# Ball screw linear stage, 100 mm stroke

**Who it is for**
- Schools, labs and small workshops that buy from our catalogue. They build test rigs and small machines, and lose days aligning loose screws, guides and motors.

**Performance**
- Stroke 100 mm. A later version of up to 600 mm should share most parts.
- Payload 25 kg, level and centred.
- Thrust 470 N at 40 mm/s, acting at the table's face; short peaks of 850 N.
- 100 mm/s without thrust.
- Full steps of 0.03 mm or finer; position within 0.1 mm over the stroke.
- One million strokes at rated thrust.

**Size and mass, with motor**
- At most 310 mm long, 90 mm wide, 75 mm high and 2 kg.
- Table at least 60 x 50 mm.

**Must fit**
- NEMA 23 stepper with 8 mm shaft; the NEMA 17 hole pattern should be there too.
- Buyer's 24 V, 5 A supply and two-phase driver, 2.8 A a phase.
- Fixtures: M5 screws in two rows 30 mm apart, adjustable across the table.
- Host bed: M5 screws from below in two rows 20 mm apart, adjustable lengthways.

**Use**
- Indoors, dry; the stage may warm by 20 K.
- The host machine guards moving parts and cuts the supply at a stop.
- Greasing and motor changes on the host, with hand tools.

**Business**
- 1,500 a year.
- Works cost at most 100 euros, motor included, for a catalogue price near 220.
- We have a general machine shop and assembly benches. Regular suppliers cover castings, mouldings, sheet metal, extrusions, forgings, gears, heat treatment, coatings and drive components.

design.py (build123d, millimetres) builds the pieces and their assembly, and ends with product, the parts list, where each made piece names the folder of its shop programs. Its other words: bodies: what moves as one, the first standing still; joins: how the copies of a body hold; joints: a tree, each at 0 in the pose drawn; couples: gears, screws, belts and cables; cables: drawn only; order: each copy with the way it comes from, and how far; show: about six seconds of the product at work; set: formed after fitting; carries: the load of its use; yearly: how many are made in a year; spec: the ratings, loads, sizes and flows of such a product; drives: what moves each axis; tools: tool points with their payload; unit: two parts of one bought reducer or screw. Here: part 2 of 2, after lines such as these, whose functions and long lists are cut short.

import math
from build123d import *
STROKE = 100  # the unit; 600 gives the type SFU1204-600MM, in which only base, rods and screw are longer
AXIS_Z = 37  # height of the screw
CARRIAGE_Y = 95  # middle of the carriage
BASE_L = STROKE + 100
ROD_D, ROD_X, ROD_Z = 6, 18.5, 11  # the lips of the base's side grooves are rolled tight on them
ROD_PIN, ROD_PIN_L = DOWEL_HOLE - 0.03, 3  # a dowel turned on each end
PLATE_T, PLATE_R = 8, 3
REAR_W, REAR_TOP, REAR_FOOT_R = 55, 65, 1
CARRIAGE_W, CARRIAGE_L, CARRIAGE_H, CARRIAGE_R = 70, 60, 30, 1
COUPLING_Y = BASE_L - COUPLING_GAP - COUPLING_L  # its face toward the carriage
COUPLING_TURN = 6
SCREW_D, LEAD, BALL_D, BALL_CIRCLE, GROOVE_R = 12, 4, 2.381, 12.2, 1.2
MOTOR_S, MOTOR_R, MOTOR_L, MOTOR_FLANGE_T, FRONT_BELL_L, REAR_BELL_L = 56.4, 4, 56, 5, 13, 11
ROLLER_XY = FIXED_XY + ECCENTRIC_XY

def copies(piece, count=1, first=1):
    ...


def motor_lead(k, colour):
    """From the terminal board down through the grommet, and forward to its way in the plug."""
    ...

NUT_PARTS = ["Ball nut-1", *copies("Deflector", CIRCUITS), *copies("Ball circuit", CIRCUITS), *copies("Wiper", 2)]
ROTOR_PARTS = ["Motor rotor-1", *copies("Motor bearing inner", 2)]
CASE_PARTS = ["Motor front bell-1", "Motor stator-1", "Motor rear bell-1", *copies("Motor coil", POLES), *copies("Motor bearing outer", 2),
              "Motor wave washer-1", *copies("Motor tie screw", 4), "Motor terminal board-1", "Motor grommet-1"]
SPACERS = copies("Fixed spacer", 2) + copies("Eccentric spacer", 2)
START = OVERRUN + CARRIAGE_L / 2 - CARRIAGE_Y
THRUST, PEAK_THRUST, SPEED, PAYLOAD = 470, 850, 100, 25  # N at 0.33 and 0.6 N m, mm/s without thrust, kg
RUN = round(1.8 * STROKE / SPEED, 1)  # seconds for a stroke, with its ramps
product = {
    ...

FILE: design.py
    "joints": [  # the controller keeps the range; about 5 beyond it the carriage meets the bearing retainer, or the lock ring's steel face the coupling
        {"name": "Travel", "type": "slide", "on": "frame", "moves": "carriage", "at": [0, CARRIAGE_Y, AXIS_Z], "axis": [0, 1, 0], "range": [START, START + STROKE]},
        {"name": "screw", "type": "hinge", "on": "frame", "moves": "screw", "at": [0, COUPLING_Y, AXIS_Z], "axis": [0, 1, 0]},
        *[{"name": f"roller {k}", "type": "hinge", "on": "carriage", "moves": f"roller {k}", "at": [x, y, ROD_Z], "axis": [0, 0, 1]}
          for k, (x, y) in enumerate(ROLLER_XY, 1)],
    ],
    "couples": [
        {"follows": "screw", "drive": "travel", "ratio": -360 / LEAD, "between": ["Ball screw-1", "Ball nut-1"], "unit": True},
        *[{"follows": f"roller {k}", "drive": "travel", "between": [f"Roller-{k}", f"Guide rod-{rod}"], "friction": True}
          for k, rod in ((1, 1), (2, 1), (3, 2), (4, 2))],
    ],
    "drives": [{"joint": "travel", "by": ["Motor stator-1", "Motor rotor-1"], "rated": THRUST, "peak": PEAK_THRUST, "speed": SPEED, "brake": False}],
    # The rollers' short wheelbase limits moments on the carriage to 7 N m in pitch, the rated thrust at the table's face, and to 4 N m in roll and yaw.
    "tools": [{"on": "Carriage-1", "at": [0, CARRIAGE_Y, AXIS_Z + CARRIAGE_H / 2], "payload_kg": PAYLOAD}],
    # It stands by itself; at work, nuts in the base's lower slots hold it to the bed of a host machine, which also guards screw and carriage
    "carries": [{"on": ["Carriage-1"], "newtons": 10 * PAYLOAD}],
    # One rail: 24 V, 5 A from the host machine, whose stop button cuts it, to a chopper driver in its cabinet, set to 2.8 A a phase.
    # The driver reaches the motor by the plug and four AWG 22 leads: black A+, green A-, red B+, blue B-.
    # The stage has no brake, encoder, switch or fan.
    "cables": [motor_lead(k, colour) for k, colour in enumerate(("black", "green", "red", "blue"))],
    "order": [
        {"put": ["Base-1"]},
        {"put": copies("Guide rod", 2), "from": [0, -1, 0], "travel": BASE_L + ROD_PIN_L},
        {"group": "carriage", "steps": [
            {"put": ["Carriage-1"]},
            {"put": copies("Slot nut", 2), "from": [1, 0, 0], "travel": 15},
            {"put": copies("Slot nut", 2, 3), "from": [-1, 0, 0], "travel": 15},
            {"put": SPACERS, "from": [0, 0, -1], "travel": 10},
            {"put": copies("Roller", 4) + copies("Roller hub", 4), "from": [0, 0, -1], "travel": 10},
            {"put": copies("Axle screw", 4), "from": [0, 0, -1], "travel": 30},
            {"put": ["Key pin-1"], "from": [1, 0, 0], "travel": 30},
            {"put": ["Ball screw-1", *NUT_PARTS], "from": [0, 1, 0], "travel": CARRIAGE_Y + CARRIAGE_L},
            {"put": ["Lock ring-1"], "from": [0, 1, 0], "travel": BASE_L - CARRIAGE_Y}]},  # finger-tight for now
        {"put": ["@carriage"], "from": [0, -1, 0], "travel": BASE_L},  # then a spanner from the side closes the eccentrics, and holds them while they are locked from below
        {"group": "front", "steps": [
            {"put": ["Front plate-1"]},
            {"put": ["Front bearing outer-1", "Front bearing inner-1"], "from": [0, 1, 0], "travel": 12},
            {"put": ["Bearing retainer-1"], "from": [0, 1, 0], "travel": 10},
            {"put": copies("Retainer screw", 4), "from": [0, 1, 0], "travel": 12}]},
        {"put": ["@front"], "from": [0, -1, 0], "travel": 15},
        {"put": copies("Plate screw", 2), "from": [0, -1, 0], "travel": 25},
        {"put": ["End screw-1"], "from": [0, -1, 0], "travel": 18},  # the ball screw is held by its drive end
        {"group": "coupling", "steps": [
            {"put": ["Coupling-1"]},
            {"put": copies("Clamp screw", 2), "from": [math.sin(math.radians(COUPLING_TURN)), 0, -math.cos(math.radians(COUPLING_TURN))], "travel": 18}]},
        {"put": ["@coupling"], "from": [0, 1, 0], "travel": 35},
        {"put": ["Motor plate-1"], "from": [0, 1, 0], "travel": 15},
        {"put": copies("Plate screw", 2, 3), "from": [0, 1, 0], "travel": 25},
        # The flange stands on feeler gauges of ROTOR_PUSH while the coupling is clamped, screw heads up; the motor's screws then draw it home
        {"put": CASE_PARTS + ROTOR_PARTS, "from": [0, 1, 0], "travel": 30},
        {"put": copies("Motor screw", 4), "from": [0, 1, 0], "travel": 65},
        # The lock ring is tightened with the carriage 20 from the motor end of its stroke, then the front plate with the carriage at the front
        {"put": ["Carriage cap-1"], "from": [1, 0, 0], "travel": 15},  # once the eccentrics are locked and the nut is greased
        {"put": ["Carriage cap-2"], "from": [-1, 0, 0], "travel": 15},
        {"put": ["Motor plug-1"], "from": [0, -1, 0], "travel": 10},  # the leads' crimped contacts latch in it
    ],
    "show": [
        {"move": {"travel": START}, "seconds": 1.2},
        *[{"move": {"travel": START + STROKE * k / 4}, "seconds": RUN / 3} for k in range(1, 5)],
        {"move": {"travel": START}, "seconds": RUN},
        {"move": {"travel": 0}, "seconds": 1.2},
    ],
    "spec": {
        "size": [BASE_L + 2 * PLATE_T + MOTOR_L, None, REAR_TOP],
        "grams": 1650 + 2.1 * (STROKE - 100),
        "volts": 24,
        "loads": [{"on": "Carriage-1", "newtons": THRUST, "way": [0, way, 0]} for way in (-1, 1)],
        "mates": [["Motor plate-1", "NEMA 23"]],
        "work": [{"drive": "screw", "by": "motor", "out": "travel", "travel": STROKE, "newtons": THRUST, "rated": 600}],
    },
}
